We need an indoor voltage transformer for the metering panels we build for 10 kV substations. It connects across two phases and gives the meters and relays a safe 100 V, on two separate outputs of 15 VA each, both in class 0.2 of IEC 61869-3 at 50 Hz. Fitters sometimes run small auxiliaries from it too, so it has to carry 200 VA in total without damage, from either output alone if need be, and survive a shorted output for a second. Insulation level is 12/42/75 kV, and rooms run from -25 to +40 °C. Nothing inside may leak or need upkeep.

The panels exist, so it has to drop in. The footprint is 325 x 150 mm. The line links land on two M8 points 217 mm above the floor, front left and rear right, 110 mm apart across and 102 mm lengthwise. The footprint starts 175 mm in front of the midpoint between them. The rear pair of M8 floor bolts is 140 mm behind that midpoint. The front pair is 300 mm further forward in new panels and 270 to 280 mm in old ones, with 125 to 131 mm across. Our panel rules ask for 125 mm of air between the two line connections, and a link can pull 500 N sideways. Meter wires come with M5 ring lugs, the earth cable with an M8 lug.

One fitter lifts it in, so 25 kg at most. The utility must be able to seal the meter connections and still see them with the seal on. We'd build 3,000 a year and need to make it for under €180 each.

## Design

**What fixes the size**

Both line ends must stand 42 kV to earth for a minute and a 75 kV impulse, so neither end of the primary can sit near the core or the outputs. With no leaks and no upkeep allowed, I choose a solid block of silica-filled epoxy cast round core and coils. It has to fit 150 mm of width with the terminals at 217 mm. Class 0.2 asks for low winding resistance and modest flux, which means copper and iron, and 25 kg caps both.

I put the coil on the top limb of a rectangular core, its axis lengthwise. The alternative is the coil on an upright leg. The window has to be 124 mm along the coil, and with 40 mm of iron at each end such a core is 204 mm tall. On the present seat, 14 mm up, its earthed top would reach 218 mm, just above the terminal faces, and the cast-in inserts need 29 mm below those. Lying lengthwise, the core is 140 mm high and the live coil is at the top, close to the terminals.

**Turns, iron and the ratio**

The core section is 55 x 40 mm, about 21.1 cm² of iron. With 180 turns on each output, a turn carries 0.556 V, so the flux density is 0.556 / (4.44 x 50 x 0.00211) = 1.19 T, and 1.42 T at 120% voltage. With 160 turns it would be 1.6 T at 120%, where magnetising current climbs. With 200 turns, each primary section grows from 14.5 to 16 mm high, and the thinnest resin over it falls from 8.5 to about 7 mm. I want at least 8, so 180 stays.

The outputs are 1.06 mm wire in two layers. One output giving all 200 VA carries 2 A, or 2.3 A/mm². The primary is 0.17 mm wire at 20 mA, 0.9 A/mm². Each output has 0.8 to 0.9 Ω and the primary about 4.8 kΩ. With both outputs loaded, 0.15 A and 3 mA drop about 0.27% between them. I leave 24 turns off each primary section, 48 in 18,000, which lifts the output by 0.27% and centres the error over the burden range.

A shorted output sees 1.3 Ω of resistance, so at most about 77 A at 20 °C. At 87 A/mm² the copper warms by about 40 K in one second.

**Two line ends, both outermost**

A single primary winding would put one line end innermost, and an impulse there would stand across the main wall in full: 75 / (42 x ln(49/42)) = 11.6 kV/mm. I split the primary into two sections of 8,976 turns side by side. Both start from a shared inner shield and wind outward, so A and B end under their own outer shields. These are 10 mm apart.

Between the inner shield at 49 mm radius and an earthed foil screen at 42 mm lies 7 mm of solid epoxy: a 3 mm cast former and a gap of 4 mm or a little more, which the casting resin fills. At 42 kV the field at the screen is 42 / (42 x ln(49/42)) = 6.5 kV/mm. The foils have rounded edges, and film parts their lapped ends so that none becomes a shorted turn.

The outer shields reach 66.5 mm from the coil axis. The sides leave 8.5 mm of resin. A flat roof at 204 mm would leave only 3.5 mm over the coil, hence the 8 mm ridge. Grooves along the sides add about 30 mm to the surface path from terminal to plate.

**Core, earth and shrinkage**

The core is wound from grain-oriented strip, bonded and cut into halves. An uncut ring has less magnetising current, but 17,952 turns of fine wire would have to be threaded through its window, which the cost aim rules out. With a cut core the coils are machine-wound separately and the halves pushed in.

A bought stainless band, 16 x 0.5 mm, pulls the halves together and holds a bent 1.5 mm steel holder under them. The holder is soldered to four brass inserts that take the base screws. A tinned copper strip joins both halves to it. The core is thus earthed by strip, holder, inserts, screws, plate and stud.

Resin shrinks more than steel as it cools. A 1.5 mm crepe cushion surrounds the banded core, and soft polyurethane fills the tube round the top limb, where no tape can be wound. Four pressboard wedges centre the tube first.

**Casting and the loose parts**

3,000 a year is about 12 a day. Open casting that cures overnight would need a dozen moulds. Pressure gelation in an evacuated steel mould takes about an hour a shot, so two moulds do. The mould halves part sideways, so the side grooves widen outward, and a top slide forms roof and bosses. The block's threads are all in turned brass inserts, since resin threads would not last.

The plate is 5 mm steel, laser-cut and zinc-plated; a press tool for eleven openings would stand idle most of the year. Six slots of 22 x 12 mm cover all the bolt patterns. An M6 countersink, with the head sunk 0.2 mm, is 3.6 mm deep, so a 4 mm plate would have only 0.4 mm of land left. The earth stud is a bought M8 countersunk screw, welded in before plating.

The four M5 terminals stand in a row at 22 mm on a front ledge. Their cover is clear flame-retardant polycarbonate, injection-moulded with 2 mm walls and 1° draft. Two captive M3 screws with cross-drilled heads hold it and take the sealing wire. The wires leave through an outlet in each side, filled by a glued-in plug of soft cast polyurethane that the fitter notches for them.

**Order of assembly**

Outputs, barrier and earth screen are wound on a glass-epoxy tube. The primary is wound on its former, slid over and centred with six spacers. Core halves go in from both ends and are banded to the holder, and the earth strip is soldered. Then come wedges, soft potting and cushion. The leads are soldered and taped on the bench, and ratio and polarity are checked while a fault can still be mended. After drying and casting, the plate, terminal hardware and cover are screwed on, the cover with its plugs already glued in.

**Check against the brief**

- Class 0.2, both outputs, -25 to +40 °C: to be tested. I estimate -0.19 to +0.18% over 25 to 100% burden. That is a thin margin, and it depends on core joints of 25 µm or less. The phase error, 10 minutes at most, has yet to be worked out.
- 200 VA, from one output if need be: 2.3 A/mm² at most. Some 12 W over 0.15 m² warms the surface by roughly 8 K. The windings run hotter, so this isn't shown yet: their rise is to be calculated, then tested, against the limit of their insulation class, 60 K for class A.
- Shorted output for one second: met by calculation, about 40 K. Even after 60 K of load heat in a 40 °C room that ends at 140 °C, against the 180 °C that IEC 60076-5 allows copper in class A insulation.
- 12/42/75 kV: to be tested. I estimate peaks near 20 kV/mm at the shield edges under impulse, so the casting must be free of voids. Before release, a field calculation has to set that peak against the resin's impulse strength.
- Footprint, bolt patterns and line points: met at 325 x 150 mm and 217 mm. The webs outside the corner slots are only 3.5 mm, so large washers are needed; 24 mm ones overhang the edge by 2.5 mm at 131 mm across, and the buyer has still to say if there is room.
- 125 mm of air: met only while the lugs point away from each other, 130 mm between the 20 mm washers. Lugs that point at each other would use this up. With the bolts 150 mm apart, a fitting drawing, not made yet, must show both lugs turned outward and let neither reach more than (150 - 125) / 2 = 12.5 mm from its bolt's centre towards the other. Whether the existing links allow that is a question for the buyer.
- 500 N on a terminal: the floor bolts on the far side hold 500 x 217 / 137.5 = 790 N. If they share it equally, the front one bends the plate over 118 mm: 47 N·m on a net 61 x 5 mm section is about 183 MPa, against a yield of 235. That rests on the equal sharing, so it is to be tested.
- M5 and M8 lugs: met.
- 25 kg: met, about 22 kg.
- No leaks, no upkeep: met, the block is solid. That it stays free of cracks at -25 °C isn't shown; the shrinkage stress needs a sum, and the block cold cycles. The price is that it can't be repaired and is changed whole.
- Sealed and visible: met. Left open, the side outlets of 17 x 24 mm would let a thin tool reach the outer terminals, so a plug fills each. The fitter cuts a notch up from its foot for each wire, about 1 mm narrower than the wire: a 4 mm wire in a 3 mm notch leaves no gap. Where no wire runs, the plug stays whole. The notches depend on his knife, so the utility should look at them before it seals. A needle can still be forced through the soft plug, but it can't turn a terminal screw. It could touch one, so the utility must be asked whether its sealing rules allow a soft plug.
- €180: not costed. The cut core, fast gelation, laser-cut plate and bought fasteners serve it.

design.py (build123d, millimetres) builds the pieces and their assembly, and ends with product, the parts list, where each made piece names the folder of its shop programs. Its other words: bodies: what moves as one, the first standing still; joins: how the copies of a body hold; joints: a tree, each at 0 in the pose drawn; after: joints that move first; holds_by: the pair that keeps a setting, or hand, or load; flexible: thin and springy; stops: copies that meet at the end of a range; order: each copy with the way it comes from, and how far; show: about six seconds of the product at work; stands: false if it is held, hung or bolted down; mounted: what a wall, door or bench holds; comes_out: pulls right out; in_place: wound, tied or threaded where it sits; yearly: how many are made in a year; spec: the ratings, loads, sizes and flows of such a product; tools: tool points with their payload; harnesses: wires and cables with their ends, holds and runs, cut to length.

FILE: design.py
"""Indoor epoxy-cast voltage transformer, two-pole, 10 kV / 100 V / 100 V, 50 Hz, 2 x 15 VA in class 0.2."""
from collections import namedtuple
from math import acos, atan2, ceil, copysign, hypot, radians, sqrt, tan

from build123d import *


# Base plate. The body's middle is at x = y = 0, and heights count from the plate's underside.
WIDTH, PLATE_FRONT, PLATE_REAR, PLATE_T, PLATE_R = 150, -175, 150, 5, 5
SLOT_L, SLOT_W = 22, 12  # for M8 mounting bolts on large washers ISO 7093, at any of the pitches below
REAR_SLOT_Y, MOUNT_PITCH, SHORT_PITCHES, CROSS_PITCHES = 140, 300, (270, 280), (125, 131)
EARTH_AT, EARTH_HOLE, EARTH_SINK = (0, 133), 9, 16.4  # DIN 965 M8, welded in as the stud for an earth lug M8
BASE_X, BASE_Y, BASE_HOLE, BASE_SINK = 47, 42, 6.6, 13.8  # ISO 10642 M6
SUNK = 0.2  # the heads lie so far inside the plate's underside

# Body
END_Y, END_CROWN, WAIST_X = 109, 2, 57
SHOULDER_Z, SHOULDER_X, SHOULDER_Y = 169, 71, 106
LIP_Z, TOP_Z, TOP_X, TOP_Y = 201, 204, 39, 77
CORNER_Y, CORNER_Z, CORNER_TIP_Z, CORNER_R = 94, 125, 134, 1
GROOVE_MOUTH, GROOVE_FLOOR, GROOVE_R = (32, 58), (34, 54), 2
RIDGE_L, RIDGE_W, RIDGE_H = 108, 60, 8
PRIMARY_X, PRIMARY_Y, PRIMARY_Z = 55, 51, 217  # terminal faces, for lugs M8
BOSS_D, BOSS_H, BOSS_DRAFT, BOSS_R, COLLAR_D, COLLAR_H = 28, 10, 9, 1.5, 16, 2
APRON_Y, APRON_Z, APRON_TOP_Z, APRON_R = -118, 55, 65, 2
LEDGE_W, LEDGE_Y, LEDGE_Z, LEDGE_R = 97, -173, 29, 3
PAD_Y, PAD_Z = -119.5, 41
TERMINAL_PITCH, TERMINAL_Y, TERMINAL_Z = 22, -145, 30  # terminal faces, for ring lugs M5

# Terminal cover, about the middle of its rim
COVER_L, COVER_H, WALL, DRAFT = 53, 35, 2, 1
STEP_L, STEP_H, COVER_EDGE = 10, 22, 0.6
ARCH_W, ARCH_H, SIDE_ARCH_Y, BEAD = 17, 24, -5, 2
RIB_PITCH, RIB_W, RIB_H = 26, 1.2, 1.5
SEAL_X, SEAL_Y, COLUMN_D, SEAL_HOLE = 28, -21, 10, 3.4
SEAL_LIP_D, SEAL_LIP_H = 2.8, 1  # the screw's thread is run once through this lip, which then keeps it captive
COLUMN_BORE, COLUMN_NECK = 6.5, 4  # the bore narrows upward, so that the screw's head stands on the column's wall
POCKET_FRONT, POCKET_BACK, POCKET_L, POCKET_Z = 16, 8, 10, 28
COVER_Y = LEDGE_Y + COVER_L / 2

# Sealing screw: lightly tightened by its slot, and locked by the seal's wire
SEAL_HEAD_D, SEAL_HEAD_H, SEAL_SLOT_W, SEAL_SLOT_H, SEAL_WIRE_HOLE, SEAL_WIRE_Z = 5.5, 6, 0.8, 1.2, 1.5, 2.5
SEAL_THREAD, SEAL_PITCH, SEAL_SHANK, SEAL_L, SEAL_THREAD_L = 3, 0.5, 2.62, 33, 8  # the shank is the blank for M3-6g

# Cut core: 21.1 cm2 of iron, 1.19 T at 0.56 V a turn
STRIP_W, BUILD, WINDOW_L, WINDOW_H, WINDOW_R, CORE_Z = 55, 40, 124, 60, 4, 84
CUSHION_T, BAND_W, BAND_T, BUCKLE_W, BUCKLE_T, BUCKLE_ARC = 1.5, 16, 0.5, 18, 2.5, 16
COIL_Z = CORE_Z + (WINDOW_H + BUILD) / 2
SEAT_Z = CORE_Z - WINDOW_H / 2 - BUILD
BEND_Y, BEND_Z, BEND_R = WINDOW_L / 2 - WINDOW_R, WINDOW_H / 2 - WINDOW_R, WINDOW_R + BUILD  # the core's outer corners

# Windings
PRIMARY_VOLTS, SECONDARY_VOLTS, HZ, LIMIT_VA = 10000, 100, 50, 200
SECONDARY_TURNS, SECONDARY_WIRE = 180, 1.06  # two layers; 1.16 over the enamel
TURNS_SHORT = 24  # left off each section, to centre the ratio error between a quarter burden cold and both rated burdens warm
SECTION_TURNS = SECONDARY_TURNS * PRIMARY_VOLTS // SECONDARY_VOLTS // 2 - TURNS_SHORT
PRIMARY_WIRE, OVER_ENAMEL, LAY, LAYER_FILM = 0.17, 0.205, 0.95, 0.05
SECTION_L, SECTION_GAP, MARGIN = 43, 8, 4  # each layer's film stands out by the margin at both ends
LAYERS = ceil(SECTION_TURNS / int(LAY * (SECTION_L - 2 * MARGIN) / OVER_ENAMEL))
SECTION_Y = (SECTION_L + SECTION_GAP) / 2

# Coils, layer on layer from the inside: bore radius, build, length
# A winding is the room that its wire and layer film fill; a screen or shield, that of its foil and paper
Layer = namedtuple("Layer", "r build length")
FOIL_T, SHIELD_BEAD, FORMER_DRAFT = 0.1, 4, 0.5
TUBE = Layer(34.5, 1, 116)
INNER_SECONDARY = Layer(TUBE.r + TUBE.build, 2.5, 108)
BARRIER = Layer(INNER_SECONDARY.r + INNER_SECONDARY.build, 0.5, TUBE.length)
OUTER_SECONDARY = Layer(BARRIER.r + BARRIER.build, INNER_SECONDARY.build, INNER_SECONDARY.length)
SCREEN = Layer(OUTER_SECONDARY.r + OUTER_SECONDARY.build, 1, TUBE.length)
GAP = Layer(SCREEN.r + SCREEN.build, 4, 114)  # the body's resin fills it; with the former it is the main insulation
FORMER = Layer(GAP.r + GAP.build, 3, GAP.length)
INNER_SHIELD = Layer(FORMER.r + FORMER.build, 0.5, SECTION_GAP + 2 * (SECTION_L + SHIELD_BEAD))
PRIMARY = Layer(INNER_SHIELD.r + INNER_SHIELD.build, ceil(2 * LAYERS * (OVER_ENAMEL + LAYER_FILM)) / 2, SECTION_L)
OUTER_SHIELD = Layer(PRIMARY.r + PRIMARY.build, 2.5, 41)
SPACER_L, SPACER_ARC, SPACERS = 6, 14, 3  # at each end of the gap
WEDGE_T, WEDGE_W, WEDGE_L, WEDGE_TIP, WEDGE_NOSE = 6, 16.5, 40, 10, 20

# Cast-in inserts: knurled, with an anchor groove, a blind thread and a tail (across, long) to solder to
Insert = namedtuple("Insert", "d length thread pitch tapped drill drilled neck tail", defaults=(None, None))
PRIMARY_INSERT = Insert(16, 26, 8, 1.25, 19.5, 6.8, 21.5, neck=(13, 1, 6), tail=(5, 3))  # neck: across, from, to; the head caps the collar
TERMINAL_INSERT = Insert(10, 15, 5, 0.8, 10.5, 4.2, 12, tail=(4, 4))
COVER_INSERT = Insert(6, 11, SEAL_THREAD, SEAL_PITCH, 7, 2.5, 8.5)
BASE_INSERT = Insert(14, 18, 6, 1, 13, 5, 14.5, tail=(8, 3))
# Knurls are drawn plain, and holes without the drill's point
ANCHOR_W, ANCHOR_DEPTH, ANCHOR_LAND, EDGE_BREAK, DRILL_POINT = 2, 0.7, 2, 0.3, 118

# Core holder: a seat under the core, and four arms that step up onto the base inserts
HOLDER_T, HOLDER_R, SEAT_W, ARM_W, ARM_R, ARM_STEP_X, ARM_HOLE = 1.5, 1.5, 30, 20, 5, 34, BASE_INSERT.tail[0] + 1
HOLDER_L, HOLDER_W = 2 * BASE_Y + ARM_W, 2 * BASE_X + ARM_W
ARM_RISE = PLATE_T + BASE_INSERT.length - (SEAT_Z - HOLDER_T)

# Earth strip: beside the seat, across the core's cut and down under an arm
BOND_W, BOND_T, BOND_R, BOND_ANGLE, BOND_X, BOND_STEP_Y, BOND_END_Y = 8, 0.5, 1, 30, 22, 22, 48

# Leads
LEAD_D, LEAD_BEND, LEAD_LIFT, LEAD_PITCH, LEAD_START_Y, LEAD_LOOP_Y = 3.2, 5, 1.4, 12, 42, 16
LEAD_DROP_Y, LEAD_DROP_Z, LEAD_RUN_Y, LEAD_RUN_Z, LEAD_FAN_Y = 76, 112, 96, 28, 130

# Fasteners. Washers: bore, outside, height as fitted; a free spring washer is twice its thickness high or more
Washer = namedtuple("Washer", "bore d h")
PRIMARY_WASHER, PRIMARY_SPRING = Washer(8.4, 20, 2), Washer(8.2, 14.8, 3.8)
EARTH_WASHER, EARTH_SPRING = Washer(8.4, 16, 1.6), Washer(8.2, 14.8, 2)
TERMINAL_WASHER, TERMINAL_SPRING = Washer(5.3, 10, 1), Washer(5.2, 9.2, 1.2)
M8_FLATS, M8_HEAD_H, NUT_H, M5_FLATS, M5_HEAD_H = 13, 5.3, 6.8, 8, 3.5
EARTH_THREAD, EARTH_PITCH, EARTH_STUD_L = 8, 1.25, 30
PRIMARY_BOLT_L, TERMINAL_SCREW_L, BASE_SCREW_L = 20, 10, 16
EARTH_HEAD, BASE_HEAD = (14.5, 4), (13.3, 3.7)  # countersunk: across, high

UP, DOWN = (Align.CENTER, Align.CENTER, Align.MIN), (Align.CENTER, Align.CENTER, Align.MAX)
SIDES = (-1, 1)

# Places
CORE_AT = Pos(0, 0, CORE_Z)
HALVES_AT = [CORE_AT * Rot(0, 0, turn) for turn in (180, 0)]
COIL_AT = Pos(0, 0, COIL_Z) * Rot(-90, 0, 0)
ENDS_AT = [Rot(0, 0, turn) * COIL_AT for turn in (180, 0)]
SPACERS_AT = [end * Rot(0, 0, k * 360 / SPACERS - 90) for end in ENDS_AT for k in range(SPACERS)]
WEDGES_AT = [end * Rot(0, 0, turn) * Location(Plane.YZ) * Pos(0, TUBE.length / 2, STRIP_W / 2) for end in ENDS_AT for turn in (0, 180)]
SECTIONS_AT = [Pos(0, side * SECTION_Y, 0) * COIL_AT for side in SIDES]
HOLDER_AT = Pos(0, 0, SEAT_Z - HOLDER_T)
BOND_AT = Pos(BOND_X, 0, SEAT_Z - BOND_T) * Rot(0, 0, 90)
COVER_AT = Pos(0, COVER_Y, LEDGE_Z)
PRIMARIES_AT = [Pos(side * PRIMARY_X, side * PRIMARY_Y, PRIMARY_Z) for side in SIDES]  # A, B
TERMINALS_AT = [Pos((k - 1.5) * TERMINAL_PITCH, TERMINAL_Y, TERMINAL_Z) for k in range(4)]  # 1a, 1b, 2a, 2b
SEALS_AT = [COVER_AT * Pos(side * SEAL_X, SEAL_Y) for side in SIDES]
PLUGS_AT = [COVER_AT * Pos(0, SIDE_ARCH_Y) * Rot(0, 0, turn) for turn in (180, 0)]
BASE_POINTS = [(i * BASE_X, j * BASE_Y) for i in SIDES for j in SIDES]
BASES_AT = [Pos(x, y, PLATE_T) * Rot(180, 0, 0) for x, y in BASE_POINTS]
CROSS_SLOTS = [(side * (CROSS_PITCHES[1] - SLOT_L + SLOT_W) / 2, y) for side in SIDES for y in (REAR_SLOT_Y - MOUNT_PITCH, REAR_SLOT_Y)]
LONG_SLOTS = [(side * sum(CROSS_PITCHES) / 4, REAR_SLOT_Y - sum(SHORT_PITCHES) / 2) for side in SIDES]


def primary_way(side):
    """Along an outer shield, and in a loop over it to the insert's tail; the slack lets the insert be drawn up into the mould."""
    across, long = PRIMARY_INSERT.tail
    z = PRIMARY_Z - PRIMARY_INSERT.length - long / 2
    x = sqrt((OUTER_SHIELD.r + OUTER_SHIELD.build + LEAD_LIFT) ** 2 - (z - COIL_Z) ** 2)
    plan = [(x, LEAD_START_Y), (x, LEAD_LOOP_Y), (PRIMARY_X, LEAD_LOOP_Y), (PRIMARY_X, PRIMARY_Y - across / 2)]
    return [(side * x, side * y, z) for x, y in plan]


def down_the_core(layer, side, end, apart=0):
    """Out of a layer's end, and down the side of the core's cushioned leg."""
    x, y, z = side * sqrt((layer.r + layer.build / 2) ** 2 - apart ** 2), end * (LEAD_DROP_Y + apart), COIL_Z + apart
    leg_x = side * (STRIP_W / 2 + CUSHION_T + LEAD_LIFT)
    return [(x, end * layer.length / 2, z), (x, y, z), (leg_x, y, LEAD_DROP_Z), (leg_x, y, LEAD_RUN_Z + apart)]


def secondary_way(layer, place):
    """Down the front leg and forward into the ledge; the outer terminals' leads pass over the others."""
    end = place.position - (0, -TERMINAL_INSERT.tail[0] / 2, TERMINAL_INSERT.length + TERMINAL_INSERT.tail[1] / 2)
    way = down_the_core(layer, copysign(1, end.X), -1, copysign(LEAD_PITCH / 2, abs(end.X) - TERMINAL_PITCH))
    x, _, z = way[-1]
    return [*way, (x, -LEAD_RUN_Y, z), (end.X, -LEAD_FAN_Y, end.Z), tuple(end)]


def screen_way():
    """Down the rear leg to the tail of a base insert."""
    across, long = BASE_INSERT.tail
    z = PLATE_T + BASE_INSERT.length + long
    return [*down_the_core(SCREEN, 1, 1), (BASE_X, BEND_Y, z), (BASE_X, BASE_Y + across / 2, z)]


LEADS = {"A": primary_way(-1), "B": primary_way(1), "PE": screen_way(),
         "1a": secondary_way(INNER_SECONDARY, TERMINALS_AT[0]), "1b": secondary_way(INNER_SECONDARY, TERMINALS_AT[1]),
         "2a": secondary_way(OUTER_SECONDARY, TERMINALS_AT[2]), "2b": secondary_way(OUTER_SECONDARY, TERMINALS_AT[3])}


def lead_path(way):
    with BuildLine(mode=Mode.PRIVATE) as path:
        FilletPolyline(*way, radius=LEAD_BEND)
    return path.wire()


def lead_room(way):
    """The room that a sleeved lead takes in the resin."""
    path = lead_path(way)
    with BuildPart() as room:
        with BuildSketch(Plane(path @ 0, z_dir=path % 0)):
            Circle(LEAD_D / 2)
        sweep(path=path)
    return room.part


def make_base_plate():
    with BuildPart() as plate:
        with BuildSketch():
            with Locations((0, (PLATE_FRONT + PLATE_REAR) / 2)):
                RectangleRounded(WIDTH, PLATE_REAR - PLATE_FRONT, PLATE_R)
            with Locations(CROSS_SLOTS):
                SlotOverall(SLOT_L, SLOT_W, mode=Mode.SUBTRACT)
            with Locations(LONG_SLOTS):
                SlotOverall(SLOT_L, SLOT_W, rotation=90, mode=Mode.SUBTRACT)
        extrude(amount=PLATE_T)
        for points, hole, sink in ((BASE_POINTS, BASE_HOLE, BASE_SINK), ([EARTH_AT], EARTH_HOLE, EARTH_SINK)):
            with Locations([Pos(point) * Rot(180, 0, 0) for point in points]):
                CounterSinkHole(hole / 2, sink / 2, counter_sink_angle=90)
    return plate.part


def body_form():
    """The outside of the casting."""
    side_x = WIDTH / 2
    side_y = END_Y - (side_x - WAIST_X) * tan(radians(DRAFT))
    with BuildPart() as form:
        # Block with crowned ends
        with BuildSketch(Plane.XY.offset(PLATE_T)) as block:
            with BuildLine():
                Polyline((-WAIST_X, END_Y), (-side_x, side_y), (-side_x, 0), (side_x, 0), (side_x, side_y), (WAIST_X, END_Y))
                ThreePointArc((WAIST_X, END_Y), (0, END_Y + END_CROWN), (-WAIST_X, END_Y))
            make_face()
            mirror(about=Plane.XZ)
            fillet([corner for corner in block.vertices() if abs(corner.X) > WAIST_X and abs(corner.Y) > CORNER_Y], CORNER_R)
        extrude(amount=SHOULDER_Z - PLATE_T)
        # Roof, hipped in the two quarters that carry no terminal
        with BuildSketch(Plane.YZ):
            Polygon((0, SHOULDER_Z), (SHOULDER_Y, SHOULDER_Z), (TOP_Y, LIP_Z), (TOP_Y, TOP_Z), (0, TOP_Z), align=None)
            mirror(about=Plane.YZ)
        extrude(amount=side_x, both=True)
        with BuildSketch(Plane.XZ):
            Polygon((SHOULDER_X, SHOULDER_Z), (side_x, SHOULDER_Z), (side_x, TOP_Z), (TOP_X, TOP_Z), (TOP_X, LIP_Z), align=None)
        hip = extrude(amount=END_Y, mode=Mode.PRIVATE)
        with PolarLocations(0, 2):
            add(hip, mode=Mode.SUBTRACT)
        # Corners cut back under a sloping facet
        corner = [(WAIST_X, END_Y, CORNER_Z), (side_x, CORNER_Y, CORNER_Z), (side_x, END_Y, CORNER_TIP_Z)]
        notch = extrude(Face(Wire.make_polygon(corner)), CORNER_TIP_Z, dir=(0, 0, -1), mode=Mode.PRIVATE)
        with PolarLocations(0, 2):
            add([notch, notch.mirror(Plane.YZ)], mode=Mode.SUBTRACT)
        # Side grooves over the plinth
        with BuildSketch(Plane.XZ) as groove:
            Polygon((WAIST_X, GROOVE_FLOOR[0]), *[(side_x, z) for z in GROOVE_MOUTH], (WAIST_X, GROOVE_FLOOR[1]), align=None)
            fillet(groove.vertices().group_by(Axis.X)[0], GROOVE_R)
            mirror(about=Plane.YZ)
        extrude(amount=END_Y, both=True, mode=Mode.SUBTRACT)
        # Ridge over the coil
        with BuildSketch(Plane.XZ):
            with BuildLine():
                crest = ThreePointArc((RIDGE_W / 2, TOP_Z), (0, TOP_Z + RIDGE_H), (-RIDGE_W / 2, TOP_Z))
                Line(crest @ 1, crest @ 0)
            make_face()
        extrude(amount=RIDGE_L / 2, both=True)
        # Primary bosses
        with BuildPart(mode=Mode.PRIVATE) as boss:
            Cone(BOSS_D / 2, BOSS_D / 2 - BOSS_H * tan(radians(BOSS_DRAFT)), BOSS_H, align=UP)
            fillet(boss.edges().sort_by(Axis.Z)[-1], BOSS_R)
            Cylinder(COLLAR_D / 2, BOSS_H + COLLAR_H, align=UP)
        with Locations([Pos(0, 0, TOP_Z - PRIMARY_Z) * place for place in PRIMARIES_AT]):
            add(boss.part)
        # Apron over the secondary leads
        with BuildPart() as apron:
            with BuildSketch(Plane.YZ):
                Polygon((APRON_Y, PLATE_T), (-END_Y, PLATE_T), (-END_Y, APRON_TOP_Z), (APRON_Y, APRON_Z), align=None)
            extrude(amount=WAIST_X, both=True)
            fillet([edge for edge in apron.edges() if edge.center().Y < -END_Y - 1 and edge.center().Z > PLATE_T + 1], APRON_R)
        # Terminal ledge, and the pad behind the cover
        with BuildSketch(Plane.XY.offset(LEDGE_Z)) as ledge:
            with Locations((0, (LEDGE_Y + APRON_Y) / 2)):
                Rectangle(LEDGE_W, APRON_Y - LEDGE_Y)
            fillet(ledge.vertices().group_by(Axis.Y)[0], LEDGE_R)
        extrude(amount=PLATE_T - LEDGE_Z, taper=-DRAFT)
        with Locations((0, (PAD_Y + APRON_Y) / 2, LEDGE_Z)):
            Box(LEDGE_W, APRON_Y - PAD_Y, PAD_Z - LEDGE_Z, align=UP)
    return form.part


def buried():
    """All that stands in the mould: what is at high voltage, and the rest."""
    live = [(make_primary_insert, PRIMARIES_AT), (make_primary_section, SECTIONS_AT), (make_outer_shield, SECTIONS_AT), (make_inner_shield, [COIL_AT])]
    rest = [(make_core_half, HALVES_AT), (make_core_band, [CORE_AT]), (make_core_holder, [HOLDER_AT]), (make_earth_strip, [BOND_AT]),
            (make_core_cushion, [CORE_AT]), (make_coil_wedge, WEDGES_AT), (make_limb_pad, [COIL_AT]), (spacer_seat, SPACERS_AT),
            *[(make, [COIL_AT]) for make in (make_inner_tube, make_inner_secondary, make_barrier, make_outer_secondary, make_earth_screen, make_primary_former)],
            (make_terminal_insert, TERMINALS_AT), (make_cover_insert, SEALS_AT), (make_base_insert, BASES_AT)]
    live, rest = [[place * make() for make, places in group for place in places] for group in (live, rest)]
    leads = [lead_room(way) for way in LEADS.values()]
    return live + leads[:2], rest + leads[2:]


def make_body():
    form, (live, rest) = body_form(), buried()
    with BuildPart() as body:
        add(form)
        for piece in live + rest:
            add(piece, mode=Mode.SUBTRACT)
    return body.solids().sort_by(SortBy.VOLUME)[-1]  # the mould's screws keep the resin out of the threads


def cover_form(inset):
    """The cover as a solid block with its step and screw pockets; inset by the wall, the room inside it."""
    with BuildPart() as form:
        with BuildSketch() as plan:
            Rectangle(LEDGE_W - 2 * inset, COVER_L - 2 * inset)
            fillet(plan.vertices().group_by(Axis.Y)[0], LEDGE_R - inset / 2)
        extrude(amount=COVER_H - inset, taper=DRAFT)
        fillet(form.faces().sort_by(Axis.Z)[-1].edges(), COVER_EDGE)
        with BuildSketch(Plane.XY.offset(STEP_H - inset)):
            with Locations((0, COVER_L / 2)):
                Rectangle(2 * LEDGE_W, 2 * (STEP_L + inset))
        extrude(amount=COVER_H, taper=-DRAFT, mode=Mode.SUBTRACT)
        with BuildSketch(Plane.XY.offset(POCKET_Z - inset)):
            with Locations([(side * SEAL_X, -COVER_L / 2) for side in SIDES]):
                front, back = POCKET_FRONT / 2 + inset, POCKET_BACK / 2 + 0.7 * inset
                Polygon((-front, 0), (front, 0), (back, POCKET_L + inset), (-back, POCKET_L + inset), align=None)
        extrude(amount=COVER_H, taper=-DRAFT, mode=Mode.SUBTRACT)
    return form.part


def arches(grow):
    """The two side cable outlets as one solid right across the cover, larger by grow all round."""
    with BuildSketch() as outline:
        Trapezoid(ARCH_W + 2 * grow, ARCH_H + grow, 90 - DRAFT, align=(Align.CENTER, Align.MIN))
        fillet(outline.vertices().group_by(Axis.Y)[-1], ARCH_W / 2 + grow - 0.5)
    with BuildPart() as limit:
        with BuildSketch():
            Rectangle(LEDGE_W + 2 * BEAD, COVER_L)
        extrude(amount=COVER_H, taper=DRAFT)
    across = extrude(Pos(0, SIDE_ARCH_Y) * (Plane.YZ * outline.sketch), LEDGE_W, both=True)
    return across & limit.part


def cover_room():
    """All that is hollow in the cover, from below."""
    inside, outlets = cover_form(WALL), arches(0)
    columns = [(side * SEAL_X, SEAL_Y) for side in SIDES]
    with BuildPart() as room:
        add(inside)
        # Screw columns tied to the front wall, and a rib at each side of each outlet
        with BuildSketch():
            with Locations(columns):
                Circle(COLUMN_D / 2)
        extrude(amount=POCKET_Z - WALL, taper=-DRAFT / 2, mode=Mode.SUBTRACT)
        with BuildSketch():
            with Locations((0, SIDE_ARCH_Y)), GridLocations(LEDGE_W - 2 * WALL, RIB_PITCH, 2, 2):
                Rectangle(2 * RIB_H, RIB_W)
        extrude(amount=COVER_H, taper=-DRAFT / 2, mode=Mode.SUBTRACT)
        add(outlets)
        with Locations(columns):
            Cone(COLUMN_BORE / 2, COLUMN_NECK / 2, POCKET_Z - WALL, align=UP)
            Cylinder(SEAL_HOLE / 2, POCKET_Z - SEAL_LIP_H, align=UP)
            Cylinder(SEAL_LIP_D / 2, POCKET_Z, align=UP)
    return room.part


def make_terminal_cover():
    outside, beads, room = cover_form(0), arches(BEAD), cover_room()
    with BuildPart() as cover:
        add([outside, beads])
        add(room, mode=Mode.SUBTRACT)
    return cover.part


def make_outlet_plug():
    """Fills a side outlet, flush with its bead. The fitter notches it from below for his wires, so that it lifts off them with the cover."""
    outlets = arches(0)
    with BuildPart() as plug:
        with Locations((0, -SIDE_ARCH_Y, 0)):
            add(outlets)
        with Locations((LEDGE_W / 2 - WALL, 0, 0)):
            Box(LEDGE_W, COVER_L, 2 * COVER_H, align=(Align.MIN, Align.CENTER, Align.CENTER), mode=Mode.INTERSECT)
    return plug.part


def make_sealing_screw():
    with BuildPart() as screw:
        Cylinder(SEAL_HEAD_D / 2, SEAL_HEAD_H, align=UP)
        chamfer(screw.edges().sort_by(Axis.Z)[-1], EDGE_BREAK)
        Cylinder(SEAL_SHANK / 2, SEAL_L, align=DOWN)
        with Locations((0, 0, -SEAL_L)):
            Cylinder(SEAL_THREAD / 2, SEAL_THREAD_L, align=UP)
        with Locations((0, 0, SEAL_HEAD_H)):
            Box(SEAL_HEAD_D, SEAL_SLOT_W, SEAL_SLOT_H, align=DOWN, mode=Mode.SUBTRACT)
        with Locations(Pos(0, 0, SEAL_WIRE_Z) * Rot(90, 0, 0)):
            Hole(SEAL_WIRE_HOLE / 2)
    return screw.part


def core_outline(grow):
    """The core's window, larger by grow all round."""
    with BuildSketch(mode=Mode.PRIVATE) as outline:
        RectangleRounded(WINDOW_L + 2 * grow, WINDOW_H + 2 * grow, WINDOW_R + grow)
    return outline.sketch


def make_core_half():
    with BuildPart() as half:
        with BuildSketch(Plane.YZ):
            add(core_outline(BUILD))
            add(core_outline(0), mode=Mode.SUBTRACT)
        extrude(amount=STRIP_W / 2, both=True)
        split(bisect_by=Plane.XZ, keep=Keep.BOTTOM)
    return half.part


def banded_outline(grow):
    """What the taut band encloses, the core and the holder's seat under it, larger by grow all round."""
    run, drop = BEND_Y - HOLDER_L / 2, BEND_R + HOLDER_T
    slope = acos(BEND_R / hypot(run, drop)) - atan2(run, drop)
    r = BEND_R + grow
    seat_y, seat_z = HOLDER_L / 2 + grow * tan(slope / 2), -BEND_Z - drop - grow
    rear = [(seat_y, seat_z), (BEND_Y + r, seat_z + (BEND_Y + r - seat_y) * tan(slope)), (BEND_Y + r, BEND_Z + r)]
    with BuildSketch(mode=Mode.PRIVATE) as outline:
        Polygon(*rear, *[(-y, z) for y, z in reversed(rear)], align=None)
        fillet([corner for corner in outline.vertices() if abs(corner.X) > BEND_Y], r)
    return outline.sketch


def buckle(grow):
    """The band's buckle, larger by grow all round. It lies on the rear top corner, where the resin is thickest."""
    with BuildPart(mode=Mode.PRIVATE) as block:
        with BuildSketch(Plane.YZ):
            with BuildLine(mode=Mode.PRIVATE):
                arc = CenterArc((BEND_Y, BEND_Z), BEND_R + BUCKLE_T / 2, 45 - BUCKLE_ARC / 2, BUCKLE_ARC)
            SlotArc(arc, BUCKLE_T + 2 * grow)
        extrude(amount=BUCKLE_W / 2 + grow, both=True)
    return block.part


def make_core_band():
    """Tightened on the bare steel: it draws the halves together, and bends over the seat's ends to pull the holder up against them."""
    with BuildPart() as band:
        with BuildSketch(Plane.YZ):
            add(banded_outline(BAND_T))
            add(banded_outline(0), mode=Mode.SUBTRACT)
        extrude(amount=BAND_W / 2, both=True)
        add(buckle(0))
    return band.part


def make_core_cushion():
    """Crepe wrap over core, band, buckle and seat, from one end of the tube round to the other; it takes up the resin's shrinkage."""
    wrapped = [make_core_band(), *[CORE_AT.inverse() * piece for piece in (HOLDER_AT * make_core_holder(), BOND_AT * make_earth_strip())]]
    with BuildPart() as cushion:
        with BuildSketch(Plane.YZ):
            add(banded_outline(BAND_T + CUSHION_T))
            add(core_outline(-CUSHION_T), mode=Mode.SUBTRACT)
        extrude(amount=STRIP_W / 2 + CUSHION_T, both=True)
        fillet(cushion.faces().filter_by(Axis.X).edges(), CUSHION_T)
        add(buckle(CUSHION_T))
        for outline, width in ((core_outline(BUILD) - core_outline(0), STRIP_W), (banded_outline(0) - core_outline(0), BAND_W)):
            with BuildSketch(Plane.YZ):
                add(outline)
            extrude(amount=width / 2, both=True, mode=Mode.SUBTRACT)
        for piece in wrapped:
            add(piece, mode=Mode.SUBTRACT)
        with Locations((0, 0, COIL_Z - CORE_Z)):
            Box(2 * TUBE.r, TUBE.length, 2 * TUBE.r, mode=Mode.SUBTRACT)
    return cushion.part


def make_earth_strip():
    """Earths the core once: it is soldered to the scraped outer turn of both halves, and to the holder."""
    with BuildPart() as strip:
        with BuildSketch(Plane.XZ):
            with BuildLine():
                top, low, foot = BOND_T / 2, BOND_T / 2 - HOLDER_T, BOND_STEP_Y + HOLDER_T / tan(radians(BOND_ANGLE))
                FilletPolyline((-BOND_STEP_Y, top), (BOND_STEP_Y, top), (foot, low), (BOND_END_Y, low), radius=BOND_R + BOND_T / 2)
            trace(line_width=BOND_T)
        extrude(amount=BOND_W / 2, both=True)
    return strip.part


def make_coil_wedge():
    """Driven in between the side of the core's top limb and the tube."""
    with BuildPart() as wedge:
        with BuildSketch():
            edge = [(WEDGE_TIP / 2, -WEDGE_L), (WEDGE_W / 2, WEDGE_NOSE - WEDGE_L), (WEDGE_W / 2, 0)]
            Polygon(*edge, *[(-x, y) for x, y in reversed(edge)], align=None)
        extrude(amount=WEDGE_T)
    return wedge.part


def make_limb_pad():
    """Soft potting in the tube: it cushions the top limb, where no tape can be wound, and locks the wedges."""
    inside = [CORE_AT * make_core_band(), *[place * make_coil_wedge() for place in WEDGES_AT]]
    with BuildPart() as pad:
        Cylinder(TUBE.r, TUBE.length)
        Box(STRIP_W, BUILD, TUBE.length, mode=Mode.SUBTRACT)
        add([COIL_AT.inverse() * piece for piece in inside], mode=Mode.SUBTRACT)
    return pad.part


def make_core_holder():
    with BuildPart() as holder:
        with BuildSketch(Plane.XZ):
            with BuildLine():
                arm = [(ARM_STEP_X, HOLDER_T / 2), (ARM_STEP_X, ARM_RISE + HOLDER_T / 2), (HOLDER_W / 2, ARM_RISE + HOLDER_T / 2)]
                FilletPolyline(*[(-x, z) for x, z in reversed(arm)], *arm, radius=HOLDER_R + HOLDER_T / 2)
            trace(line_width=HOLDER_T)
        extrude(amount=HOLDER_L / 2, both=True)
        with BuildSketch() as plan:
            Rectangle(HOLDER_W, HOLDER_L)
            with GridLocations(HOLDER_W, 0, 2, 1):
                Rectangle(HOLDER_W - SEAT_W, HOLDER_L - 2 * ARM_W, mode=Mode.SUBTRACT)
            fillet(plan.vertices(), ARM_R)  # a sharp corner would start a crack in the resin
            with Locations(BASE_POINTS):
                Circle(ARM_HOLE / 2, mode=Mode.SUBTRACT)
        extrude(amount=ARM_RISE + HOLDER_T, mode=Mode.INTERSECT)
    return holder.part


def sleeve(layer):
    with BuildPart() as ring:
        Cylinder(layer.r + layer.build, layer.length)
        Hole(layer.r)
    return ring.part


def shield(layer, bead):
    """One turn of paper-covered copper foil, its edges folded round to that diameter. Film parts its lapped ends, so that it is no shorted turn."""
    with BuildPart() as ring:
        with BuildSketch(Plane.YZ) as section:
            with Locations((layer.r + bead / 2, 0)):
                SlotOverall(layer.length, bead, rotation=90)
            if bead > layer.build:
                with Locations((layer.r + layer.build + bead / 2, 0)):
                    Rectangle(bead, layer.length - 2 * bead, mode=Mode.SUBTRACT)
                fillet(section.vertices().group_by(Axis.X)[-1].sort_by(Axis.Y)[1:3], layer.build)
        revolve(axis=Axis.Z)
    return ring.part


def make_inner_tube():
    return sleeve(TUBE)


def make_inner_secondary():
    return sleeve(INNER_SECONDARY)


def make_barrier():
    return sleeve(BARRIER)


def make_outer_secondary():
    return sleeve(OUTER_SECONDARY)


def make_earth_screen():
    return shield(SCREEN, SCREEN.build)


def former_bore(z):
    """A point of the former's bore, which widens from the middle to both ends."""
    return FORMER.r + abs(z) * tan(radians(FORMER_DRAFT)), z


def make_primary_former():
    """A cast tube, with a round-cornered trough that beds the inner shield."""
    end, rim = FORMER.length / 2, INNER_SHIELD.r + SHIELD_BEAD / 2
    with BuildPart() as former:
        with BuildSketch(Plane.YZ):
            Polygon((rim, -end), (rim, end), *map(former_bore, (end, 0, -end)), align=None)
            with Locations((rim, 0)):
                SlotOverall(INNER_SHIELD.length, SHIELD_BEAD, rotation=90, mode=Mode.SUBTRACT)
        revolve(axis=Axis.Z)
    return former.part


def spacer_seat(taper=0):
    """A short block across the end of the gap, beyond the inner shield's edge; without taper, with the epoxy that beds it."""
    mouth, end = former_bore(GAP.length / 2)
    with BuildPart() as spacer:
        with BuildSketch(Plane.XY.offset(end)):
            with BuildLine():
                CenterArc((0, 0), (GAP.r + mouth) / 2, -SPACER_ARC / 2, SPACER_ARC)
            trace(line_width=mouth - GAP.r)
        extrude(amount=-SPACER_L, taper=taper)
    return spacer.part


def make_coil_spacer():
    """Centres the former on the screen; the resin runs in between the spacers."""
    return spacer_seat(DRAFT)


def make_inner_shield():
    return shield(INNER_SHIELD, SHIELD_BEAD)


def make_primary_section():
    """Paper strips build the margins up beside the outer shield, and bed its round edges."""
    outer = make_outer_shield()
    with BuildPart() as section:
        add(sleeve(PRIMARY._replace(build=PRIMARY.build + OUTER_SHIELD.build / 2)))
        add(outer, mode=Mode.SUBTRACT)
    return section.part


def make_outer_shield():
    return shield(OUTER_SHIELD, OUTER_SHIELD.build)


def insert(size):
    """A cast-in insert, its open face at z = 0."""
    with BuildPart() as part:
        Cylinder(size.d / 2, size.length, align=DOWN)
        if size.neck:
            across, top, bottom = size.neck
            with BuildSketch(Plane.XY.offset(-bottom)):
                Circle(size.d / 2)
                Circle(across / 2, mode=Mode.SUBTRACT)
            extrude(amount=bottom - top, mode=Mode.SUBTRACT)
        rims = part.edges().filter_by(GeomType.CIRCLE).group_by(SortBy.RADIUS)[-1].sort_by(Axis.Z)
        chamfer({*rims[:2], rims[-1]}, EDGE_BREAK)
        if size.tail:
            with Locations((0, 0, -size.length)):
                Cylinder(size.tail[0] / 2, size.tail[1], align=DOWN)
        with BuildSketch(Plane.XY.offset(ANCHOR_LAND - size.length)):
            Circle(size.d / 2)
            Circle(size.d / 2 - ANCHOR_DEPTH, mode=Mode.SUBTRACT)
        extrude(amount=ANCHOR_W, mode=Mode.SUBTRACT)
        CounterBoreHole(size.drill / 2, size.thread / 2, size.tapped, size.drilled)
    return part.part


def make_primary_insert():
    return insert(PRIMARY_INSERT)


def make_terminal_insert():
    return insert(TERMINAL_INSERT)


def make_cover_insert():
    return insert(COVER_INSERT)


def make_base_insert():
    return insert(BASE_INSERT)


def hexagon(flats, height):
    with BuildPart() as head:
        Cylinder(0.58 * flats, height, align=UP)
        chamfer(head.edges().filter_by(GeomType.CIRCLE), 0.06 * flats)
        with BuildSketch():
            RegularPolygon(flats / 2, 6, major_radius=False)
        extrude(amount=height, mode=Mode.INTERSECT)
    return head.part


def make_primary_bolt():
    with BuildPart() as bolt:
        add(hexagon(M8_FLATS, M8_HEAD_H))
        Cylinder(PRIMARY_INSERT.thread / 2, PRIMARY_BOLT_L, align=DOWN)
    return bolt.part


def cross(span):
    # Cross recess
    with BuildSketch(mode=Mode.PRIVATE) as recess:
        Rectangle(span, span / 5)
        Rectangle(span / 5, span)
    return recess.sketch


def make_terminal_screw():
    with BuildPart() as screw:
        add(hexagon(M5_FLATS, M5_HEAD_H))
        with BuildSketch(screw.faces().sort_by(Axis.Z)[-1]):
            add(cross(5))
        extrude(amount=-2, mode=Mode.SUBTRACT)
        Cylinder(TERMINAL_INSERT.thread / 2, TERMINAL_SCREW_L, align=DOWN)
    return screw.part


def countersunk_screw(d, length, head_d, head_h, drive):
    with BuildPart() as screw:
        Cone(d / 2, d / 2 + head_h, head_h, align=DOWN)
        Cylinder(head_d / 2, head_h, align=DOWN, mode=Mode.INTERSECT)
        Cylinder(d / 2, length, align=DOWN)
        with BuildSketch():
            add(drive)
        extrude(amount=-0.4 * d, mode=Mode.SUBTRACT)
    return screw.part


def make_base_screw():
    return countersunk_screw(BASE_INSERT.thread, BASE_SCREW_L, *BASE_HEAD, RegularPolygon(2, 6, major_radius=False))


def make_earth_stud():
    return countersunk_screw(EARTH_THREAD, EARTH_STUD_L, *EARTH_HEAD, cross(9))


def make_earth_nut():
    with BuildPart() as nut:
        add(hexagon(M8_FLATS, NUT_H))
        Hole(EARTH_THREAD / 2)
    return nut.part


def washer(size, gap=0):
    with BuildPart() as ring:
        Cylinder(size.d / 2, size.h, align=UP)
        Hole(size.bore / 2)
        if gap:
            with Locations((size.d / 2, 0, size.h / 2)):
                Box(size.d, gap, 2 * size.h, rotation=(20, 0, 0), mode=Mode.SUBTRACT)
    return ring.part


def make_primary_washer():
    return washer(PRIMARY_WASHER)


def make_primary_spring_washer():
    """4.5 high when free, and only nipped until the line's lug is bolted on."""
    bore, d, h = PRIMARY_SPRING
    thick, r, turns = EARTH_SPRING.h, (bore + d) / 4, 0.97
    with BuildPart() as ring:
        with BuildLine():
            Helix((h - thick) / turns, h - thick, r, center=(0, 0, thick / 2))
        with BuildSketch(Plane.XZ):
            with Locations((r, thick / 2)):
                Rectangle((d - bore) / 2, thick)
        sweep(is_frenet=True)
    return ring.part


def make_terminal_washer():
    return washer(TERMINAL_WASHER)


def make_terminal_spring_washer():
    return washer(TERMINAL_SPRING, gap=0.6)


def make_earth_washer():
    return washer(EARTH_WASHER)


def make_earth_spring_washer():
    return washer(EARTH_SPRING, gap=1)

if __name__ == "__main__":
    earth = Pos(*EARTH_AT, PLATE_T + NUT_H)
    assembly = Compound(children=[
        make_base_plate(),  # Base plate-1
        make_body(),  # Body-1
        *[place * make_core_half() for place in HALVES_AT],  # Core half
        CORE_AT * make_core_cushion(),  # Core cushion-1
        *[place * make_coil_wedge() for place in WEDGES_AT],  # Coil wedge
        CORE_AT * make_core_band(),  # Core band-1
        HOLDER_AT * make_core_holder(),  # Core holder-1
        BOND_AT * make_earth_strip(),  # Earth strip-1
        COIL_AT * make_limb_pad(),  # Limb pad-1
        COIL_AT * make_inner_tube(),  # Inner tube-1
        COIL_AT * make_inner_secondary(),  # Inner secondary-1
        COIL_AT * make_barrier(),  # Barrier-1
        COIL_AT * make_outer_secondary(),  # Outer secondary-1
        COIL_AT * make_earth_screen(),  # Earth screen-1
        *[place * make_coil_spacer() for place in SPACERS_AT],  # Coil spacer
        COIL_AT * make_primary_former(),  # Primary former-1
        COIL_AT * make_inner_shield(),  # Inner shield-1
        *[place * make_primary_section() for place in SECTIONS_AT],  # Primary section
        *[place * make_outer_shield() for place in SECTIONS_AT],  # Outer shield
        *[place * make_primary_insert() for place in PRIMARIES_AT],  # Primary insert
        *[place * make_terminal_insert() for place in TERMINALS_AT],  # Terminal insert
        *[place * make_cover_insert() for place in SEALS_AT],  # Cover insert
        *[place * make_base_insert() for place in BASES_AT],  # Base insert
        *[place * Pos(0, 0, PLATE_T - SUNK) * make_base_screw() for place in BASES_AT],  # Base screw
        *[place * make_primary_washer() for place in PRIMARIES_AT],  # Primary washer
        *[place * Pos(0, 0, PRIMARY_WASHER.h) * Rot(0, 0, 60) * make_primary_spring_washer() for place in PRIMARIES_AT],  # Primary spring washer
        *[place * Pos(0, 0, PRIMARY_WASHER.h + PRIMARY_SPRING.h) * Rot(0, 0, 40) * make_primary_bolt() for place in PRIMARIES_AT],  # Primary bolt
        *[place * make_terminal_washer() for place in TERMINALS_AT],  # Terminal washer
        *[place * Pos(0, 0, TERMINAL_WASHER.h) * make_terminal_spring_washer() for place in TERMINALS_AT],  # Terminal spring washer
        *[place * Pos(0, 0, TERMINAL_WASHER.h + TERMINAL_SPRING.h) * make_terminal_screw() for place in TERMINALS_AT],  # Terminal screw
        Pos(*EARTH_AT, SUNK) * Rot(180, 0, 0) * make_earth_stud(),  # Earth stud-1
        *[earth * Pos(0, 0, z) * make_earth_nut() for z in (-NUT_H, 2 * EARTH_WASHER.h + EARTH_SPRING.h)],  # Earth nut
        *[earth * Pos(0, 0, z) * make_earth_washer() for z in (0, EARTH_WASHER.h)],  # Earth washer
        earth * Pos(0, 0, 2 * EARTH_WASHER.h) * make_earth_spring_washer(),  # Earth spring washer-1
        COVER_AT * make_terminal_cover(),  # Terminal cover-1
        *[place * make_outlet_plug() for place in PLUGS_AT],  # Outlet plug
        *[place * Pos(0, 0, POCKET_Z) * make_sealing_screw() for place in SEALS_AT],  # Sealing screw
    ])


def copies(name, count):
    return [f"{name}-{k + 1}" for k in range(count)]


def made(name, material, finish, **more):
    return {name: {"folder": name.lower().replace(" ", "_"), "material": material, "finish": finish, **more}}


def thread(male, d, pitch, top, bottom):
    return [{"male": male, "d": d, "pitch": pitch, "from": [0, 0, top], "to": [0, 0, bottom]}]


def tapped(size):
    return thread(False, size.thread, size.pitch, 0, -size.tapped)


def put(names, way=(0, 0, 1), travel=40):
    return {"put": names, "from": way, "travel": travel}


def wound(*names):
    return {"put": names, "in_place": "wound"}


def harness(net, coil, terminal, colour, amps, taped_to, legs):
    """A lead of enamelled wire in glass sleeving, which the resin wets. It is soldered and dressed on the bench, and taped down in the middle of those legs."""
    way, path = [Vector(point) for point in LEADS[net]], lead_path(LEADS[net])
    holds, via, done, last = {}, ["coil"], 0, 0
    for leg in legs:
        at = (way[leg] + way[leg + 1]) / 2
        holds[f"tape{leg}"] = {"by": "tape", "on": taped_to, "at": at, "along": (way[leg + 1] - at).normalized()}
        reached = path.param_at_point(at) * path.length
        via += [round(reached - done - 1), *way[last + 1:leg + 1], f"tape{leg}"]
        done, last = reached, leg
    via += [round(path.length - done - 1), *way[last + 1:-1], "terminal"]
    return {"name": f"Lead {net}", "after": INSERTS[0], "holds": holds,
            "ends": {"coil": {"on": coil, "by": "solder", "at": way[0], "out": (way[1] - way[0]).normalized()},
                     "terminal": {"on": terminal, "by": "solder", "at": way[-1], "out": (way[-2] - way[-1]).normalized()}},
            "runs": [{"via": via, "dressed": True, "cover": "yellow sleeve"}],
            "wires": [[net, "coil.1", "terminal.1", f"1 mm2 enamelled {colour}", amps]]}


INSERTS = copies("Primary insert", 2) + copies("Terminal insert", 4) + copies("Cover insert", 2)
COIL_SPACERS, COIL_WEDGES = copies("Coil spacer", 2 * SPACERS), copies("Coil wedge", 4)
ACTIVE_PART = [*copies("Base insert", 4), *COIL_SPACERS, *COIL_WEDGES, *copies("Primary section", 2), *copies("Outer shield", 2), "Core cushion-1", "Core holder-1",
               "Limb pad-1", "Inner tube-1", "Inner secondary-1", "Barrier-1", "Outer secondary-1", "Earth screen-1", "Primary former-1", "Inner shield-1"]
LIFT = 90  # the cover is lifted off with its screws hanging in it
UNDONE, LIFTED = [360 * (SEAL_L - POCKET_Z + rise) / SEAL_PITCH for rise in (0, LIFT)]
PRIMARY_AMPS, SECONDARY_AMPS = LIMIT_VA / PRIMARY_VOLTS, LIMIT_VA / SECONDARY_VOLTS

product = {
    "name": "Indoor epoxy-cast voltage transformer 10 kV / 100 V / 100 V",
    "yearly": 3000,
    "pieces": {
        **made("Base plate", "mild steel S235", "#d4b25c zinc"),  # yellow passivated
        **made("Body", "cast epoxy", "#dc1e14 plastic"),
        **made("Core half", "grain-oriented electrical steel", "steel"),
        **made("Core cushion", "insulation winding", "black paper"),
        **made("Limb pad", "cast polyurethane", "black plastic"),
        **made("Coil wedge", "pressboard", "#b89868 paper"),
        **made("Core holder", "mild steel S235", "tin steel"),
        **made("Earth strip", "copper ETP", "tin"),
        **made("Inner tube", "insulation winding", "#c8c080 plastic"),
        **made("Inner secondary", "copper winding", "copper"),
        **made("Barrier", "insulation winding", "#e6d8a8 plastic"),
        **made("Outer secondary", "copper winding", "copper"),
        **made("Earth screen", "copper winding", "copper"),
        **made("Coil spacer", "epoxy moulding compound", "#a8281e plastic"),
        **made("Primary former", "cast epoxy", "#a8281e plastic"),
        **made("Inner shield", "copper winding", "copper"),
        **made("Primary section", "copper winding", "copper"),
        **made("Outer shield", "copper winding", "copper"),
        **made("Primary insert", "brass C360", "nickel", threads=tapped(PRIMARY_INSERT)),
        **made("Terminal insert", "brass C360", "nickel", threads=tapped(TERMINAL_INSERT)),
        **made("Cover insert", "brass C360", "brass", threads=tapped(COVER_INSERT)),
        **made("Base insert", "brass C360", "brass", threads=tapped(BASE_INSERT)),
        **made("Terminal cover", "PC V0", "clear"),
        **made("Outlet plug", "cast polyurethane", "black plastic"),
        **made("Sealing screw", "brass C260", "nickel", threads=thread(True, SEAL_THREAD, SEAL_PITCH, SEAL_THREAD_L - SEAL_L, -SEAL_L)),
        "Core band": {"bought": "stainless steel band clamp 16 x 0.5 with buckle", "material": "stainless steel 304", "finish": "stainless steel", "flexible": True},
        "Base screw": {"bought": "ISO10642 M6x16", "finish": "zinc steel"},
        "Primary bolt": {"bought": "ISO4017 M8x20", "finish": "stainless steel"},
        "Primary washer": {"bought": "plain washer 8.4 x 20 x 2", "material": "stainless steel 304", "finish": "stainless steel"},
        "Primary spring washer": {"bought": "spring lock washer DIN 127 B8", "material": "stainless spring steel 301", "finish": "stainless steel"},
        "Terminal screw": {"bought": "cross-recessed hexagon screw GB/T 29.2 M5x10", "material": "bolt steel 23MnB4", "finish": "nickel",
                           "threads": thread(True, TERMINAL_INSERT.thread, TERMINAL_INSERT.pitch, 0, -TERMINAL_SCREW_L)},
        "Terminal washer": {"bought": "ISO7089 M5"},
        "Terminal spring washer": {"bought": "spring lock washer DIN 127 B5", "material": "stainless spring steel 301", "finish": "stainless steel"},
        "Earth stud": {"bought": "countersunk screw DIN 965 M8x30, class 4.8, unplated", "material": "cold-heading steel C10C", "finish": "#d4b25c zinc",
                       "threads": thread(True, EARTH_THREAD, EARTH_PITCH, -PLATE_T, -EARTH_STUD_L)},
        "Earth nut": {"bought": "ISO4032 M8"},
        "Earth washer": {"bought": "ISO7089 M8"},
        "Earth spring washer": {"bought": "spring lock washer DIN 127 B8, zinc", "material": "spring steel", "finish": "zinc steel"},
    },
    "bodies": {"transformer": ["Base plate-1"], "cover": ["Terminal cover-1", *copies("Outlet plug", 2)], "left screw": ["Sealing screw-1"], "right screw": ["Sealing screw-2"]},
    "joints": [
        *[{"name": name, "type": "screw", "on": "transformer", "moves": name, "at": place.position, "axis": [0, 0, 1], "pitch": SEAL_PITCH,
           "range": [0, LIFTED], "comes_out": True} for name, place in zip(("left screw", "right screw"), SEALS_AT)],
        # The cover has no guide, and is lifted off by hand
        {"name": "cover", "type": "slide", "on": "transformer", "moves": "cover", "at": COVER_AT.position, "axis": [0, 0, 1], "range": [0, LIFT],
         "comes_out": True, "holds_by": "hand", "after": {"left screw": LIFTED, "right screw": LIFTED}},
    ],
    "stops": [{"joint": "cover", "at": 0, "between": ["Terminal cover-1", "Body-1"]}],
    "show": [{"move": {"left screw": turn, "right screw": turn, "cover": rise}, "seconds": 1.5}
             for turn, rise in ((UNDONE, 0), (LIFTED, LIFT), (UNDONE, 0), (0, 0))],
    "stands": False, "mounted": ["Base plate-1"],  # it stands on its plate, but is bolted down in service
    # Amps are the primary's at the limit output, and watts lost those at the rated burden; the fuses are the switchgear's
    "spec": {"volts": PRIMARY_VOLTS, "amps": PRIMARY_AMPS, "hz": HZ, "bil_kv": 75, "watts_lost": 5, "cooling": "AN", "ip": 0,
             "loads": [{"on": "Primary bolt-1", "newtons": 500, "way": [1, 0, 0]}],
             "size": [PLATE_REAR - PLATE_FRONT, WIDTH, None], "grams": 22000,
             "mates": [*[[copy, "M8"] for copy in copies("Primary insert", 2)], ["Earth stud-1", "stud M8"],
                       *[[copy, "M5"] for copy in copies("Terminal insert", 4)], ["Base plate-1", f"holes {MOUNT_PITCH}"]],
             "swap": {"pull": [0, 0, 1], "grip": "Body-1", "release": "mounting bolts", "live": False, "tools": True}},
    "joins": [
        *[["Body-1", copy, "overmould"] for copy in INSERTS + ACTIVE_PART],  # cast in
        # The core's way to earth: strip, holder, base inserts, screws, plate, stud
        *[["Earth strip-1", copy, "solder"] for copy in (*copies("Core half", 2), "Core holder-1")],
        *[[copy, "Core holder-1", "solder"] for copy in copies("Base insert", 4)],
        ["Earth stud-1", "Base plate-1", "weld"],  # TIG round the head, dressed flush before plating
        *[["Core band-1", copy, "clamp"] for copy in (*copies("Core half", 2), "Core holder-1")],
        ["Core half-1", "Core half-2", "glue"],
        *[["Limb pad-1", copy, "glue"] for copy in (*COIL_WEDGES, *copies("Core half", 2), "Inner tube-1")],
        *[[copy, coil, "glue"] for copy in COIL_SPACERS for coil in ("Earth screen-1", "Primary former-1")],
        *[[f"Base screw-{k}", f"Base insert-{k}", "glue"] for k in (1, 2, 3, 4)],  # threadlocker
        *[["Terminal cover-1", copy, "glue"] for copy in copies("Outlet plug", 2)],
        # Wraps and windings are wound tight and taped down, and the casting resin bonds them
        *[["Core cushion-1", copy, "glue"] for copy in copies("Core half", 2)],
        ["Inner secondary-1", "Inner tube-1", "glue"], ["Barrier-1", "Inner secondary-1", "glue"], ["Outer secondary-1", "Barrier-1", "glue"],
        ["Earth screen-1", "Outer secondary-1", "glue"], ["Inner shield-1", "Primary former-1", "glue"],
        # The shields are taped on. A section's first turn is soldered to a tab of the inner one, which alone links the two, and its last to its outer one
        *[[f"Primary section-{k}", foil, "glue"] for k in (1, 2) for foil in ("Inner shield-1", f"Outer shield-{k}")],
    ],
    "harnesses": [
        *[harness(net, f"Outer shield-{k}", f"Primary insert-{k}", "red", PRIMARY_AMPS, f"Outer shield-{k}", [0]) for k, net in enumerate("AB", 1)],
        *[harness(net, "Inner secondary-1", f"Terminal insert-{k}", "white", SECONDARY_AMPS, "Core cushion-1", [2, 3]) for k, net in enumerate(("1a", "1b"), 1)],
        *[harness(net, "Outer secondary-1", f"Terminal insert-{k}", "black", SECONDARY_AMPS, "Core cushion-1", [2, 3]) for k, net in enumerate(("2a", "2b"), 3)],
        harness("PE", "Earth screen-1", "Base insert-4", "green-yellow", PRIMARY_AMPS, "Core cushion-1", [2]),
    ],
    "order": [
        {"put": ["Inner tube-1"]},
        *[wound(copy) for copy in ("Inner secondary-1", "Barrier-1", "Outer secondary-1", "Earth screen-1")],
        put(COIL_SPACERS[:SPACERS], (0, -1, 0)),
        {"group": "primary coil", "steps": [{"put": ["Primary former-1"]}, wound("Inner shield-1"), wound(*copies("Primary section", 2)), wound(*copies("Outer shield", 2))]},
        put(["@primary coil"], (0, 1, 0), 130), put(COIL_SPACERS[SPACERS:], (0, 1, 0)),
        put(["Core half-1"], (0, -1, 0), 70), put(["Core half-2"], (0, 1, 0), 70),
        {"group": "holder", "steps": [{"put": ["Core holder-1"]}, put(copies("Base insert", 4), (0, 0, -1))]}, put(["@holder"], (0, 0, -1)),
        {"put": ["Core band-1"], "in_place": "threaded"}, put(["Earth strip-1"], (0, 0, -1)),
        put(COIL_WEDGES[:2], (0, -1, 0), 100), put(COIL_WEDGES[2:], (0, 1, 0), 100),
        {"put": ["Limb pad-1"], "in_place": "poured"}, wound("Core cushion-1"),
        put(INSERTS),  # wired on the bench: the ledge's inserts on a loose plate of the mould, the primary ones on their draw rods
        {"put": ["Body-1"], "in_place": "poured"},
        {"group": "plate", "steps": [{"put": ["Base plate-1"]}, put(["Earth stud-1"], (0, 0, -1)),
                                     *[put([copy]) for copy in ("Earth nut-1", "Earth washer-1", "Earth washer-2", "Earth spring washer-1", "Earth nut-2")]]},
        put(["@plate"], (0, 0, -1)), put(copies("Base screw", 4), (0, 0, -1)),
        *[put(copies(name, 2)) for name in ("Primary washer", "Primary spring washer", "Primary bolt")],
        *[put(copies(name, 4)) for name in ("Terminal washer", "Terminal spring washer", "Terminal screw")],
        {"group": "closed cover", "steps": [{"put": ["Terminal cover-1"]}, put(copies("Outlet plug", 2), (0, 0, -1))]},
        put(["@closed cover"]), put(copies("Sealing screw", 2)),
    ],
}
